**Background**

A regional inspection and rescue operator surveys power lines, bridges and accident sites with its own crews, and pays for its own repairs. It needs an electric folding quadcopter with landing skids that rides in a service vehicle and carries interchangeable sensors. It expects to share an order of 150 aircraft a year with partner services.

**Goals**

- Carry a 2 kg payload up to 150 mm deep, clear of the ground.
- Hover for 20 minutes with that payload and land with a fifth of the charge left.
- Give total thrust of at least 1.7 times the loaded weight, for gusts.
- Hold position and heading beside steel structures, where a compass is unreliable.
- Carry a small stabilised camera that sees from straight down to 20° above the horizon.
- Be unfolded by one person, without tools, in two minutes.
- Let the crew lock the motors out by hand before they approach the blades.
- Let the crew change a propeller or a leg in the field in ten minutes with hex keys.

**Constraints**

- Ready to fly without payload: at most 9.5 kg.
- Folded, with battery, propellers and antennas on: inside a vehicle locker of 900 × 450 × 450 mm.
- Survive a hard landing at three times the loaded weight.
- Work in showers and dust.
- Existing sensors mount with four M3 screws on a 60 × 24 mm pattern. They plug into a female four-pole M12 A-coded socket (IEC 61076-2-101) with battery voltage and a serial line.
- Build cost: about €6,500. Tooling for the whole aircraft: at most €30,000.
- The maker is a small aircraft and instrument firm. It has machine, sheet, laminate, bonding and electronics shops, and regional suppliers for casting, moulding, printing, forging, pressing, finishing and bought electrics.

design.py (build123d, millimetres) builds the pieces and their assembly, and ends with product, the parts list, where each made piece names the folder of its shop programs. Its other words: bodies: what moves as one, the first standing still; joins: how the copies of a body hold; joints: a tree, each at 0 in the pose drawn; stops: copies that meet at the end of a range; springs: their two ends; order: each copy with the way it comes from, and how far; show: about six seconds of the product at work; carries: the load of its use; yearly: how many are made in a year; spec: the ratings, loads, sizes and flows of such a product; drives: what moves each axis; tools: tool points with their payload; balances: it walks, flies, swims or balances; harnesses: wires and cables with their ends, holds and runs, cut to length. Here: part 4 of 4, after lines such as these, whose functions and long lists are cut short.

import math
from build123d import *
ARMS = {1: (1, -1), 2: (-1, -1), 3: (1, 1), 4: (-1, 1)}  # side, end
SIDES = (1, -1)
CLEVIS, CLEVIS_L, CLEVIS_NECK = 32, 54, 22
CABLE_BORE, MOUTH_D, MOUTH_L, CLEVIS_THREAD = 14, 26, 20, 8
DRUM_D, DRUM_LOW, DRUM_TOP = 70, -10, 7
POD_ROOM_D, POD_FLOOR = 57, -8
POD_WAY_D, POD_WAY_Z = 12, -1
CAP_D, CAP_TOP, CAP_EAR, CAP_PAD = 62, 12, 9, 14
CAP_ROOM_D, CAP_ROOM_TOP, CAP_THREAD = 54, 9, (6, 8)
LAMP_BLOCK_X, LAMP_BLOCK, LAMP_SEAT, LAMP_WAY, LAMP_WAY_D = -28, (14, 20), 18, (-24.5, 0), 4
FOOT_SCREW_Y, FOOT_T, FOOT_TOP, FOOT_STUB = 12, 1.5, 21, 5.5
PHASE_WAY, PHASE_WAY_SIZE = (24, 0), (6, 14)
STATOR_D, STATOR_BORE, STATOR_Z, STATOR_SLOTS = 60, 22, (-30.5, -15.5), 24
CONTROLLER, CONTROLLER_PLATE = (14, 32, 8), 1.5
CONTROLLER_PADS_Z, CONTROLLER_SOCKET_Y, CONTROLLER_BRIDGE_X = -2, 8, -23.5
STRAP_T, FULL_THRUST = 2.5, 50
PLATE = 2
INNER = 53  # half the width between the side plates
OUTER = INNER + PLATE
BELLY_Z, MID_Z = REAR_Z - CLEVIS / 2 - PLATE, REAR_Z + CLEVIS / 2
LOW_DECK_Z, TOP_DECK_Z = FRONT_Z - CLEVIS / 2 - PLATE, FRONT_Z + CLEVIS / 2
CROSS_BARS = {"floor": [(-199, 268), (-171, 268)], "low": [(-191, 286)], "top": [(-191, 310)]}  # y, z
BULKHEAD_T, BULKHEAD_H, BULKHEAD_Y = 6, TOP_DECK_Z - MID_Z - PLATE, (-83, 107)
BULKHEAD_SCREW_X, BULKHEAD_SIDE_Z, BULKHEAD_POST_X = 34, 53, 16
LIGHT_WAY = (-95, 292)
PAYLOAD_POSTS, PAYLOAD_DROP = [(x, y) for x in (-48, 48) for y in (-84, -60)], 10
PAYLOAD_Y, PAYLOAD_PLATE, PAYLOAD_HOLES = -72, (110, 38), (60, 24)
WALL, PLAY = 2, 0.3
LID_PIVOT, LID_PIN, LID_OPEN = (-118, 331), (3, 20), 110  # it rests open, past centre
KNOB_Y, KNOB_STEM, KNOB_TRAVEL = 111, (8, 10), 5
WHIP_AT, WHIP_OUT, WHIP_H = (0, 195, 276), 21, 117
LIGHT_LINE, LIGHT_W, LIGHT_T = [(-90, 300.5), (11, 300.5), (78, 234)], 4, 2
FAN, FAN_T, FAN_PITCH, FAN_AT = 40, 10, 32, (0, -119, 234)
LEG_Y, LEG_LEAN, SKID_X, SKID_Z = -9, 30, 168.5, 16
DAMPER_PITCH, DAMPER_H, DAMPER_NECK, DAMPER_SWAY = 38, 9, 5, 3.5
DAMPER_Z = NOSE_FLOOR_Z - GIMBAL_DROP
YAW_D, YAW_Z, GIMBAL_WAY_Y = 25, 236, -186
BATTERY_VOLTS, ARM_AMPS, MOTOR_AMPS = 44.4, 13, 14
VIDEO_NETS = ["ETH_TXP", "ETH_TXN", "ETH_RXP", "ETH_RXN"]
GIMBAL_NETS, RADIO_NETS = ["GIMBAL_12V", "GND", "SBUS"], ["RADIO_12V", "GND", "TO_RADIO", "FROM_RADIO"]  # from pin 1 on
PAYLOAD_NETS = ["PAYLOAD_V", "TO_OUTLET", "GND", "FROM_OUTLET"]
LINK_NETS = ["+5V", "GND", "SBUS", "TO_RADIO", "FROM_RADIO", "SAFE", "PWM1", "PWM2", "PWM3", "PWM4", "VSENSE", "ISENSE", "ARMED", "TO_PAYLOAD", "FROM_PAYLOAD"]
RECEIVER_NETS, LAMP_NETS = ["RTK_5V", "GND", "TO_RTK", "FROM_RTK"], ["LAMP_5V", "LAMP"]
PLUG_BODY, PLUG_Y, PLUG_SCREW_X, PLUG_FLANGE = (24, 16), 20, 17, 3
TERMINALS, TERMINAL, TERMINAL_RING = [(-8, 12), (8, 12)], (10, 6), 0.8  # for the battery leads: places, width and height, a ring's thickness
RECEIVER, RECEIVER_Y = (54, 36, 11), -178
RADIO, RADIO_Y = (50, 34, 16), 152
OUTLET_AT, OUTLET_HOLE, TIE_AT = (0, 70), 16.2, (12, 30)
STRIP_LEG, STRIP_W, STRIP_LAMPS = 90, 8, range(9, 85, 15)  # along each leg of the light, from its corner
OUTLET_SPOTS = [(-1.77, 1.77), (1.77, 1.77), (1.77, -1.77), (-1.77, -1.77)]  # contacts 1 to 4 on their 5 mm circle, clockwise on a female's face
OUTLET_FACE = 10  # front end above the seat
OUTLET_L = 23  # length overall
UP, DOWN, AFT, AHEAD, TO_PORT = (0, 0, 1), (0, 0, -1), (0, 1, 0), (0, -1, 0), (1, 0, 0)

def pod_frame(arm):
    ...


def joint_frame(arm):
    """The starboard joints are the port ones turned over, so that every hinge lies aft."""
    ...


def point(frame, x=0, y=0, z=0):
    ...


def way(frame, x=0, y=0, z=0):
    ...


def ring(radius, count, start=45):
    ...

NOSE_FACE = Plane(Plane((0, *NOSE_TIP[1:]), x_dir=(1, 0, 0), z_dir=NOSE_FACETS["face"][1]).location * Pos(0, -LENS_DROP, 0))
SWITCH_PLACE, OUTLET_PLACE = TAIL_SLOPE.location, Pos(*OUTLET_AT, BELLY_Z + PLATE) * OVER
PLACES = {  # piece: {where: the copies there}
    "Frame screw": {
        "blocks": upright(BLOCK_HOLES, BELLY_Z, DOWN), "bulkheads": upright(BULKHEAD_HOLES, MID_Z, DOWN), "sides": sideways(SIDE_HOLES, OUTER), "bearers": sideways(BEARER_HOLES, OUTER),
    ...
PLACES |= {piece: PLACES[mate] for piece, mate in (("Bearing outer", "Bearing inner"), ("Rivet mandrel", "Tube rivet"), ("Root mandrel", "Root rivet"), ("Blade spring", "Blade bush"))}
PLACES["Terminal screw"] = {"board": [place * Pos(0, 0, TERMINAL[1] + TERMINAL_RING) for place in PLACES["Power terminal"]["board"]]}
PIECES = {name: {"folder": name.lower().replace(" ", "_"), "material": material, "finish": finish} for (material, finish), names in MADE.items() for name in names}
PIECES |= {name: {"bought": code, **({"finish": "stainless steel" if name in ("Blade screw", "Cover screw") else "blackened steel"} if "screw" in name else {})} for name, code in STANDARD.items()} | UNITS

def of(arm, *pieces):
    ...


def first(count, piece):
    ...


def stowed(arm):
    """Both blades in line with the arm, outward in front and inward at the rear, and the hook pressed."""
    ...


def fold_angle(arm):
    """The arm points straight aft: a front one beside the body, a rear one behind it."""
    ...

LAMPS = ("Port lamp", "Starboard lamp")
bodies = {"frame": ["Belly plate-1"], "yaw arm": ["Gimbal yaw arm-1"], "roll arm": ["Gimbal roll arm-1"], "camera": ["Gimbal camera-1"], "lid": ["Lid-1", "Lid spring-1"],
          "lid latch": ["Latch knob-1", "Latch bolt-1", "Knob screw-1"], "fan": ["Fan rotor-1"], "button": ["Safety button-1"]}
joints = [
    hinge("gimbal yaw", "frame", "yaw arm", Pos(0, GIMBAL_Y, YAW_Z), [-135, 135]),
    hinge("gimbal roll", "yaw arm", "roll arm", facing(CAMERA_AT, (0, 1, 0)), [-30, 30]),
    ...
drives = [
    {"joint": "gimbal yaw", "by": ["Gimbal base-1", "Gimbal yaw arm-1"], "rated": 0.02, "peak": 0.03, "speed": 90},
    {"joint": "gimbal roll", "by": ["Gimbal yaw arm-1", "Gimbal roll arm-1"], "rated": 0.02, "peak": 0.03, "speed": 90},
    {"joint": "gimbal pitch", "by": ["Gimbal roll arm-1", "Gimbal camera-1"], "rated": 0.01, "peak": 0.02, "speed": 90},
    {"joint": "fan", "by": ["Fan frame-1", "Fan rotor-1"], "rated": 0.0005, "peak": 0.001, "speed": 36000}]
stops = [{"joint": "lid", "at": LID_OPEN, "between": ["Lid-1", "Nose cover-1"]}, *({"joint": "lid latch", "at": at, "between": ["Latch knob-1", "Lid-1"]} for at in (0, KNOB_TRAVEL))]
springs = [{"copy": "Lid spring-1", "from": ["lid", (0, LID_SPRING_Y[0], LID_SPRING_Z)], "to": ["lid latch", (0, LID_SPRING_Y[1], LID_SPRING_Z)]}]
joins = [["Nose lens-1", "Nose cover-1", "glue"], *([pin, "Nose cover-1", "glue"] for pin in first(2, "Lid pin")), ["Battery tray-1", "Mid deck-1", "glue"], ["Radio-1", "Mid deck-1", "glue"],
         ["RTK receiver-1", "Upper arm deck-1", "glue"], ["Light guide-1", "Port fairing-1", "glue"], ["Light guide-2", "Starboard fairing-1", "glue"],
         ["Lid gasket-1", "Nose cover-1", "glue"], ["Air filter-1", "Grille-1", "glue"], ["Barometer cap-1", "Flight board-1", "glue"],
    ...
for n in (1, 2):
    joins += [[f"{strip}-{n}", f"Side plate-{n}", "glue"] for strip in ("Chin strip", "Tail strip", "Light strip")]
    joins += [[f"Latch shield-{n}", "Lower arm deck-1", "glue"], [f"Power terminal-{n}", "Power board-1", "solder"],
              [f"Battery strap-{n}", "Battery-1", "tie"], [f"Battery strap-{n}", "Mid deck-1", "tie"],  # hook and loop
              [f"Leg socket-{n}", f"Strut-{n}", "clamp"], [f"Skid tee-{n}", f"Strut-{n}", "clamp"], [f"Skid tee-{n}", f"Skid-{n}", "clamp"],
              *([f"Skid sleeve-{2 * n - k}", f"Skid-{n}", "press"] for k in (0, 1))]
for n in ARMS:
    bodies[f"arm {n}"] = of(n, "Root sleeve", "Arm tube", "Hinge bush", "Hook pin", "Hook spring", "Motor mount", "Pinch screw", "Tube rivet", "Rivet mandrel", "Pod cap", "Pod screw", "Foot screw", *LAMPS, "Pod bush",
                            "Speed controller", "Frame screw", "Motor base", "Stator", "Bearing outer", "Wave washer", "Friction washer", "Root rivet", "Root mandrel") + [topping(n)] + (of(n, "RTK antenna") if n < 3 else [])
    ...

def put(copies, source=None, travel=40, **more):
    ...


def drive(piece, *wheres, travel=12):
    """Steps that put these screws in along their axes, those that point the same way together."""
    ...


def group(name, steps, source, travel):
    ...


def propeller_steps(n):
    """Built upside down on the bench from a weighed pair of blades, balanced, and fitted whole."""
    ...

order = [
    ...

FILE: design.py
    put("Battery-1", UP, 100), put(first(2, "Battery strap"), in_place="tied"),
    *group("nose", [put("Nose cover-1"), put("Lid gasket-1", UP), put("Nose lens-1", tuple(NOSE_FACE.z_dir)), put("Lamp board-1", tuple(-NOSE_FACE.z_dir), 30), *drive("Lamp screw", "nose"),
                    {"group": "lid", "steps": [put("Lid-1"), put("Lid spring-1", AFT, 20), put("Latch bolt-1", AFT, 40), put("Latch knob-1", UP), put("Knob screw-1", DOWN)]},
                    put("@lid", turn={"at": (0, *LID_PIVOT), "axis": TO_PORT, "angle": 50}, path=[(0, 4, -3), (0, 40, 0)]),
                    *(put(f"Lid pin-{n}", path=[(17 * s, 0, 0), (0, 0, -40)]) for n, s in enumerate(SIDES, 1))], UP, 90),
    *drive("Cover screw", "nose"),
    *group("tail", [put("Tail cover-1"), put("SMA jack-1", AHEAD), put("SMA nut-1", AFT), put("Whip antenna-1", AFT),
                    put(["Safety switch-1", "Safety button-1"], way(SWITCH_PLACE, z=1)), put("Switch nut-1", way(SWITCH_PLACE, z=-1), 22)], AFT, 90), *drive("Cover screw", "tail"),
    *(step for n in ARMS for step in propeller_steps(n))]


# ---------------------------------------------------------------- wiring
# 44.4 V, 53 A: battery (switch, fuse, BMS) - socket - 6 mm2 on ring terminals - shunt - an XT30 and AWG16 to each speed controller, 13 A;
# through a 1 A fuse also to the payload's socket, with a protected serial line that doubles as trigger. All parts on this bus bear 100 V; it is clamped at 82 V.
# Hovering with the payload takes 26 A in all; full throttle takes 17 A in each arm, and 22 A on a full pack.
# 12 V, two 1 A converters: one for the radio, one for the gimbal (its own drivers and encoders), fan and side lights. Each branch has a resettable fuse.
# 5 V, 0.7 A, from either of two 1 A converters: flight board (3.3 V for its sensors) and, each behind a resettable fuse, RTK receiver and nose lamp.
# Each speed controller drives its motor without sensors and feeds its pod's lamp. Its throttle comes from the flight board through a buffer
# on the power board. A flip-flop there shuts that buffer at power-up, and each press of the safety button opens or shuts it. While the
# aircraft is armed the button is locked out, and the motors are stopped by radio. The camera's video goes straight to the radio.

COLOURS = ["red", "black", "white", "yellow", "orange", "green", "blue", "brown", "violet", "grey", "white", "yellow", "orange", "green", "blue"]
COAX = {"kind": "coax 50 ohm", "d": 1.13}


def power(ref):
    return {"board": "Power board-1", "ref": ref, "keyed": "label"}


def flight(ref):
    return {"board": "Flight board-1", "ref": ref}


def wire_end(on, by, at, out, row=None, frame=Location(), **more):
    return {"on": on, "by": by, "at": point(frame, *at), "out": way(frame, *out), **({"row": way(frame, *row)} if row else {}), **more}


def lead(name, after, a, b, nets, amps, via, holds=None, cover="twisted"):
    """Fine wires, pin to pin; the first two carry the supply."""
    wires = [[net, f"a.{pin}", f"b.{pin}", f"AWG{26 if pin < 3 else 28} silicone {colour}", amps if pin < 3 else 0.01] for pin, (net, colour) in enumerate(zip(nets, COLOURS), 1)]
    return {"name": name, "after": after, "ends": {"a": a, "b": b}, "holds": holds or {}, "runs": [{"via": ["a", *via, "b"], "cover": cover}], "wires": wires}


def taped(on, along, at, name="t1"):
    return {name: {"by": "tape", "on": on, "at": at, "along": along}}


def controller_socket(n, s):
    """s is -1 for the throttle's socket and 1 for the lamp's."""
    return wire_end(f"Speed controller-{n}", "JST GH 2", (2 * s, -s * CONTROLLER_SOCKET_Y, POD_FLOOR + CONTROLLER[2] + 2.2), (s, 0, 0), AFT, pod_frame(n), keyed="label")


def arm_harness(n):
    """Soldered and laid while the arm is on the bench; on the aircraft its plugs only pass the clevis and are pushed home."""
    (side, front_or_rear), pod, root = ARMS[n], pod_frame(n), joint_frame(n)
    fitted = {"after": f"Catch clip-{n}"}
    ends = {"xt": power(f"J{n}") | fitted, "gh": power(f"J{n + 4}") | fitted, "throttle": controller_socket(n, -1),
            "esc": wire_end(f"Speed controller-{n}", "solder", (-CONTROLLER[0] / 2, 0, CONTROLLER_PADS_Z), (-1, 0, 0), AFT, pod, pitch=3.4)}
    holds = {"pod": {"tie": f"Speed controller-{n}", "at": point(pod, CONTROLLER_BRIDGE_X, 0, POD_WAY_Z), "along": way(pod, x=1)}}
    slack = [point(root, 70 + 45 * k, *at) for k, at in enumerate(ring(8, 4, 90))]  # a loose turn in the tube pays out as the arm folds
    runs = [{"via": ["tie", 470, point(root, -CLEVIS_L - 6), point(root, -MOUTH_L), *slack, "pod"], "cover": "braid"}, ["pod", 16, "esc"], ["pod", 22, "throttle"]]
    wires = [["GND", "xt.1", "esc.1", "AWG16 silicone black", ARM_AMPS], ["VBUS", "xt.2", "esc.2", "AWG16 silicone red", ARM_AMPS],
             [f"ESC{n}", "gh.1", "throttle.1", "AWG26 silicone white", 0.01], ["GND", "gh.2", "throttle.2", "AWG26 silicone black", 0.01]]
    if front_or_rear > 0:
        holds["tie"] = {"tie": "Belly plate-1", "at": (side * TIE_AT[0], TIE_AT[1], BELLY_Z + PLATE + 3.3), "along": AFT, **fitted}
        runs += [["xt", 51, "tie"], {"via": ["gh", 90, (side * 17, -32, 228), (side * 16, -15, 216), "tie"], "cover": "twisted"}]
    else:
        holds["tie"] = {"tie": "Bulkhead-1", "at": (side * BULKHEAD_POST_X, BULKHEAD_Y[0] - BULKHEAD_T / 2 - 3.3, 268), "along": UP, **fitted}
        ends["aerial"] = wire_end(f"Antenna foot-{n}", "U.FL", (0, 0, CAP_PAD - FOOT_STUB), DOWN, frame=pod, exit=way(pod, x=1))
        ends["rtk"] = wire_end("RTK receiver-1", "U.FL", (side * 24, RECEIVER_Y + 14, TOP_DECK_Z + PLATE + RECEIVER[2]), UP, exit=AFT, after="@upper deck", keyed="label")
        runs += [["xt", 33, "tie"], {"via": ["gh", 50, "tie"], "cover": "twisted"}, ["rtk", 140, (side * 20, -135, 324), (side * 13, -118, 296), (side * 6, -100, 254), "tie"],
                 ["pod", 100, *(point(pod, *at) for at in ((-16, 14, 3), (0, 22, 6), (18, 12, 7))), "aerial"]]
    return {"name": f"Arm {n}", "after": f"@pod {n}", "ends": ends, "holds": holds, "runs": runs, "wires": wires, "cables": [{**COAX, "from": "aerial", "to": "rtk"}] if "rtk" in ends else []}


def pod_harnesses(n):
    pod = pod_frame(n)
    phases = {"name": f"Phases {n}", "after": of(n, "Frame screw")[-1], "runs": [["coil", 23, "esc"]],
              "ends": {"coil": wire_end(f"Stator-{n}", "lead", (*PHASE_WAY, STATOR_Z[1] + 2), UP, AFT, pod, pitch=3),
                       "esc": wire_end(f"Speed controller-{n}", "solder", (CONTROLLER[0] / 2, 0, CONTROLLER_PADS_Z), (1, 0, 0), AFT, pod, pitch=3.4)},
              "wires": [[net, f"coil.{pin}", f"esc.{pin}", "AWG16 silicone black", MOTOR_AMPS] for pin, net in enumerate("UVW", 1)]}
    lamp = lead(f"Pod lamp {n}", f"Catch pin-{n}", controller_socket(n, 1) | {"fitted_in_place": True}, wire_end(of(n, *LAMPS)[0], "lead", (*LAMP_WAY, CAP_ROOM_TOP), (0, -1, -1), (1, 0, 0), pod, pitch=1.2),
                ["+5V", "GND"], 0.1, [78, *(point(pod, *at) for at in ((16, -14, 4), (2, -23, 5), (-18, -14, 5)))], cover="sleeve")
    return [phases, lamp]


def side_light(n, side):
    strip = wire_end(f"Light strip-{n}", "lead", (side * (OUTER + 1), LIGHT_LINE[1][0] - STRIP_LEG + 1.5, LIGHT_LINE[0][1]), (side, -1, 0), UP, pitch=1.2)
    return lead(f"Side light {n}", f"@side {n}", power(f"J{14 + n}"), strip, [f"LIGHT{n}_12V", "GND"], 0.13, [45, "t1", 58, (side * OUTER, *LIGHT_WAY)],
                taped(f"Side plate-{n}", UP, (side * (INNER - 1.2), LIGHT_WAY[0], 262)))


def gimbal_socket(pins, x):
    return wire_end("Gimbal base-1", f"JST GH {pins}", (x, GIMBAL_WAY_Y, DAMPER_Z + DAMPER_H + 6), UP, TO_PORT)


def radio_socket(x):
    return wire_end("Radio-1", "JST GH 4", (x, RADIO_Y - RADIO[1] / 2, 248), AHEAD, TO_PORT, keyed="label")


harnesses = [
    *({"name": f"Battery lead {n}", "after": "@mid deck", "runs": [["socket", 68, "ring"]],
       "ends": {"socket": wire_end("Battery socket-1", "lead", (x, PLUG_Y - PLUG_BODY[1] / 2, 231), AHEAD),
                "ring": wire_end(f"Power terminal-{n}", "ring M4", (0, 0, TERMINAL[1]), AFT, UP, PLACES["Power terminal"]["board"][n - 1])},
       "wires": [[net, "socket.1", "ring.1", f"6 mm2 silicone {colour}", len(ARMS) * ARM_AMPS]]} for n, x, net, colour in ((1, -5, "VBAT", "red"), (2, 5, "GND", "black"))),
    lead("Safety switch", "@power board", power("J13"), wire_end("Safety switch-1", "JST GH 2", (0, 0, -22), DOWN, TO_PORT, SWITCH_PLACE), ["BUTTON", "GND"], 0.01,
         [85, (16, -24, 212), "t1", 150, (15, 70, 207), "t2", 150, (0, 184, 230), (15, 165, 275)],
         taped("Belly plate-1", AFT, (3, 20, BELLY_Z + PLATE + 1.2)) | taped("Belly plate-1", AFT, (0, 160, BELLY_Z + PLATE + 1.2), "t2")),
    {"name": "Payload", "after": "@power board", "runs": [{"via": ["board", 90, (14, -24, 214), "t1", 75, "outlet"], "cover": "twisted"}],
     "ends": {"board": power("J18"), "outlet": wire_end("Payload contacts-1", "solder", (0, 0, OUTLET_FACE - OUTLET_L), DOWN, TO_PORT, OUTLET_PLACE,
                                                        pins={str(pin): point(OUTLET_PLACE, *at, OUTLET_FACE - OUTLET_L) for pin, at in enumerate(OUTLET_SPOTS, 1)})},
     "holds": taped("Belly plate-1", AFT, (-2, 20, BELLY_Z + PLATE + 1.9)),
     "wires": [[net, f"board.{pin}", f"outlet.{pin}", f"AWG26 silicone {colour}", 1 if pin % 2 else 0.01] for pin, (net, colour) in enumerate(zip(PAYLOAD_NETS, ("brown", "white", "blue", "black")), 1)]},
    lead("Radio", "@mid deck", power("J12"), radio_socket(-6), RADIO_NETS, 0.35, [106, (-15, LEG_Y, 229), (-17, 20, 230), "t1", 65, (-16, 68, 222), "t2", 68],
         taped("Mid deck-1", AFT, (-16, 38, MID_Z - 1.6)) | taped("Belly plate-1", AFT, (-6, 92, BELLY_Z + PLATE + 1.6), "t2")),
    {"name": "Video", "after": "@mid deck", "ends": {"camera": gimbal_socket(4, 4.5) | {"after": "@gimbal", "keyed": "label"}, "radio": radio_socket(6)},
     "holds": taped("Mid deck-1", AFT, (16, 38, MID_Z - 1.4)) | taped("Mid deck-1", AFT, (3, -80, MID_Z - 1.4), "t2"),
     "runs": [["camera", 135, (6, -170, 275), (8, -125, 268), "t2", 125, (15, LEG_Y, 231), "t1", 125, (8, 100, 226), "radio"]],
     "cables": [{"kind": "2x2x0.05 screened twisted-pair cable, 100 ohm", "d": 2.6, "from": "camera", "to": "radio",
                 "cores": [[net, str(pin), str(pin), colour, 0.01] for pin, (net, colour) in enumerate(zip(VIDEO_NETS, ("yellow", "orange", "white", "blue")), 1)]}]},
    lead("Fan", "@grille", power("J14"), wire_end("Fan frame-1", "lead", (FAN / 2, FAN_AT[1] - 2, FAN_AT[2] + 10), TO_PORT, UP, pitch=1.2), ["FAN_12V", "GND"], 0.1, [35]),
    *(side_light(n, side) for n, side in enumerate(SIDES, 1)),
    lead("Gimbal", "@gimbal", power("J11"), gimbal_socket(3, -5), GIMBAL_NETS, 0.45,
         [105, (-16, -128, 270), "t1", 26], taped("Cross bar-2", AHEAD, (-5, CROSS_BARS["floor"][1][0] + 2, 273.6))),
    lead("Flight link", "@lower deck", power("J10"), flight("J1"), LINK_NETS, 0.7, [105], cover="braid"),
    lead("Receiver link", "@lower deck", flight("J2"), wire_end("RTK receiver-1", "JST GH 4", (22, RECEIVER_Y + RECEIVER[1] / 2, 321), AFT, TO_PORT, after="@upper deck"), RECEIVER_NETS, 0.2,
         [60, (24, -135, 309)]),
    lead("Nose lamp", "@lower deck", flight("J3"), {"board": "Lamp board-1", "ref": "J1", "out": tuple(-NOSE_FACE.z_dir)}, LAMP_NETS, 0.17, [120, (26, -212, 300)]),
    {"name": "Radio aerial", "after": "@mid deck", "runs": [["radio", 100, (22, 172, 266), "jack"]], "cables": [{**COAX, "from": "jack", "to": "radio"}],
     "ends": {"radio": wire_end("Radio-1", "U.FL", (0, RADIO_Y, MID_Z + PLATE + RADIO[2]), UP, exit=TO_PORT), "jack": wire_end("SMA jack-1", "lead", (0, WHIP_AT[1] - WALL - 7, WHIP_AT[2]), AHEAD)}},
    *(arm_harness(n) for n in ARMS), *(harness for n in ARMS for harness in pod_harnesses(n))]


# ---------------------------------------------------------------- the product

def spun(turns):
    """Arms 1 and 4 turn clockwise from above, 2 and 3 the other way."""
    return {f"rotor {n}": 360 * turns * side * end for n, (side, end) in ARMS.items()}


product = {
    "name": "Industrial folding quadcopter with landing skids",
    "yearly": 150,
    "pieces": PIECES, "bodies": bodies, "joins": joins, "joints": joints, "stops": stops, "springs": springs, "drives": drives, "order": order, "harnesses": harnesses,
    "balances": True,
    "tools": [{"on": "Payload plate-1", "at": (0, PAYLOAD_Y, BELLY_Z - PAYLOAD_DROP - PLATE), "payload_kg": 2}],
    "carries": [{"on": ["Payload plate-1"], "newtons": 20}],
    "spec": {"grams": 8600, "volts": BATTERY_VOLTS,
             "loads": [{"on": f"Motor mount-{n}", "newtons": FULL_THRUST, "way": UP, "at": point(pod_frame(n), z=DRUM_LOW)} for n in (1, 3)]},
    "show": [
        {"light": True, "seconds": 0.2},
        {"move": spun(3) | {"gimbal yaw": 70, "gimbal pitch": -60}, "seconds": 1.2, "steady": True},
        {"move": spun(6) | {"gimbal yaw": -70, "gimbal roll": 20}, "seconds": 1.2, "steady": True},
        {"move": spun(8) | {"gimbal yaw": 0, "gimbal roll": 0, "gimbal pitch": 0}, "seconds": 1},
        {"move": {joint: at for n in ARMS for joint, at in stowed(n).items()} | {"lid latch": KNOB_TRAVEL}, "seconds": 0.8},
        {"move": {f"fold {n}": fold_angle(n) for n in (3, 4)}, "seconds": 0.8},
        {"move": {f"fold {n}": fold_angle(n) for n in (1, 2)} | {"lid": 70}, "seconds": 1.3}],
}
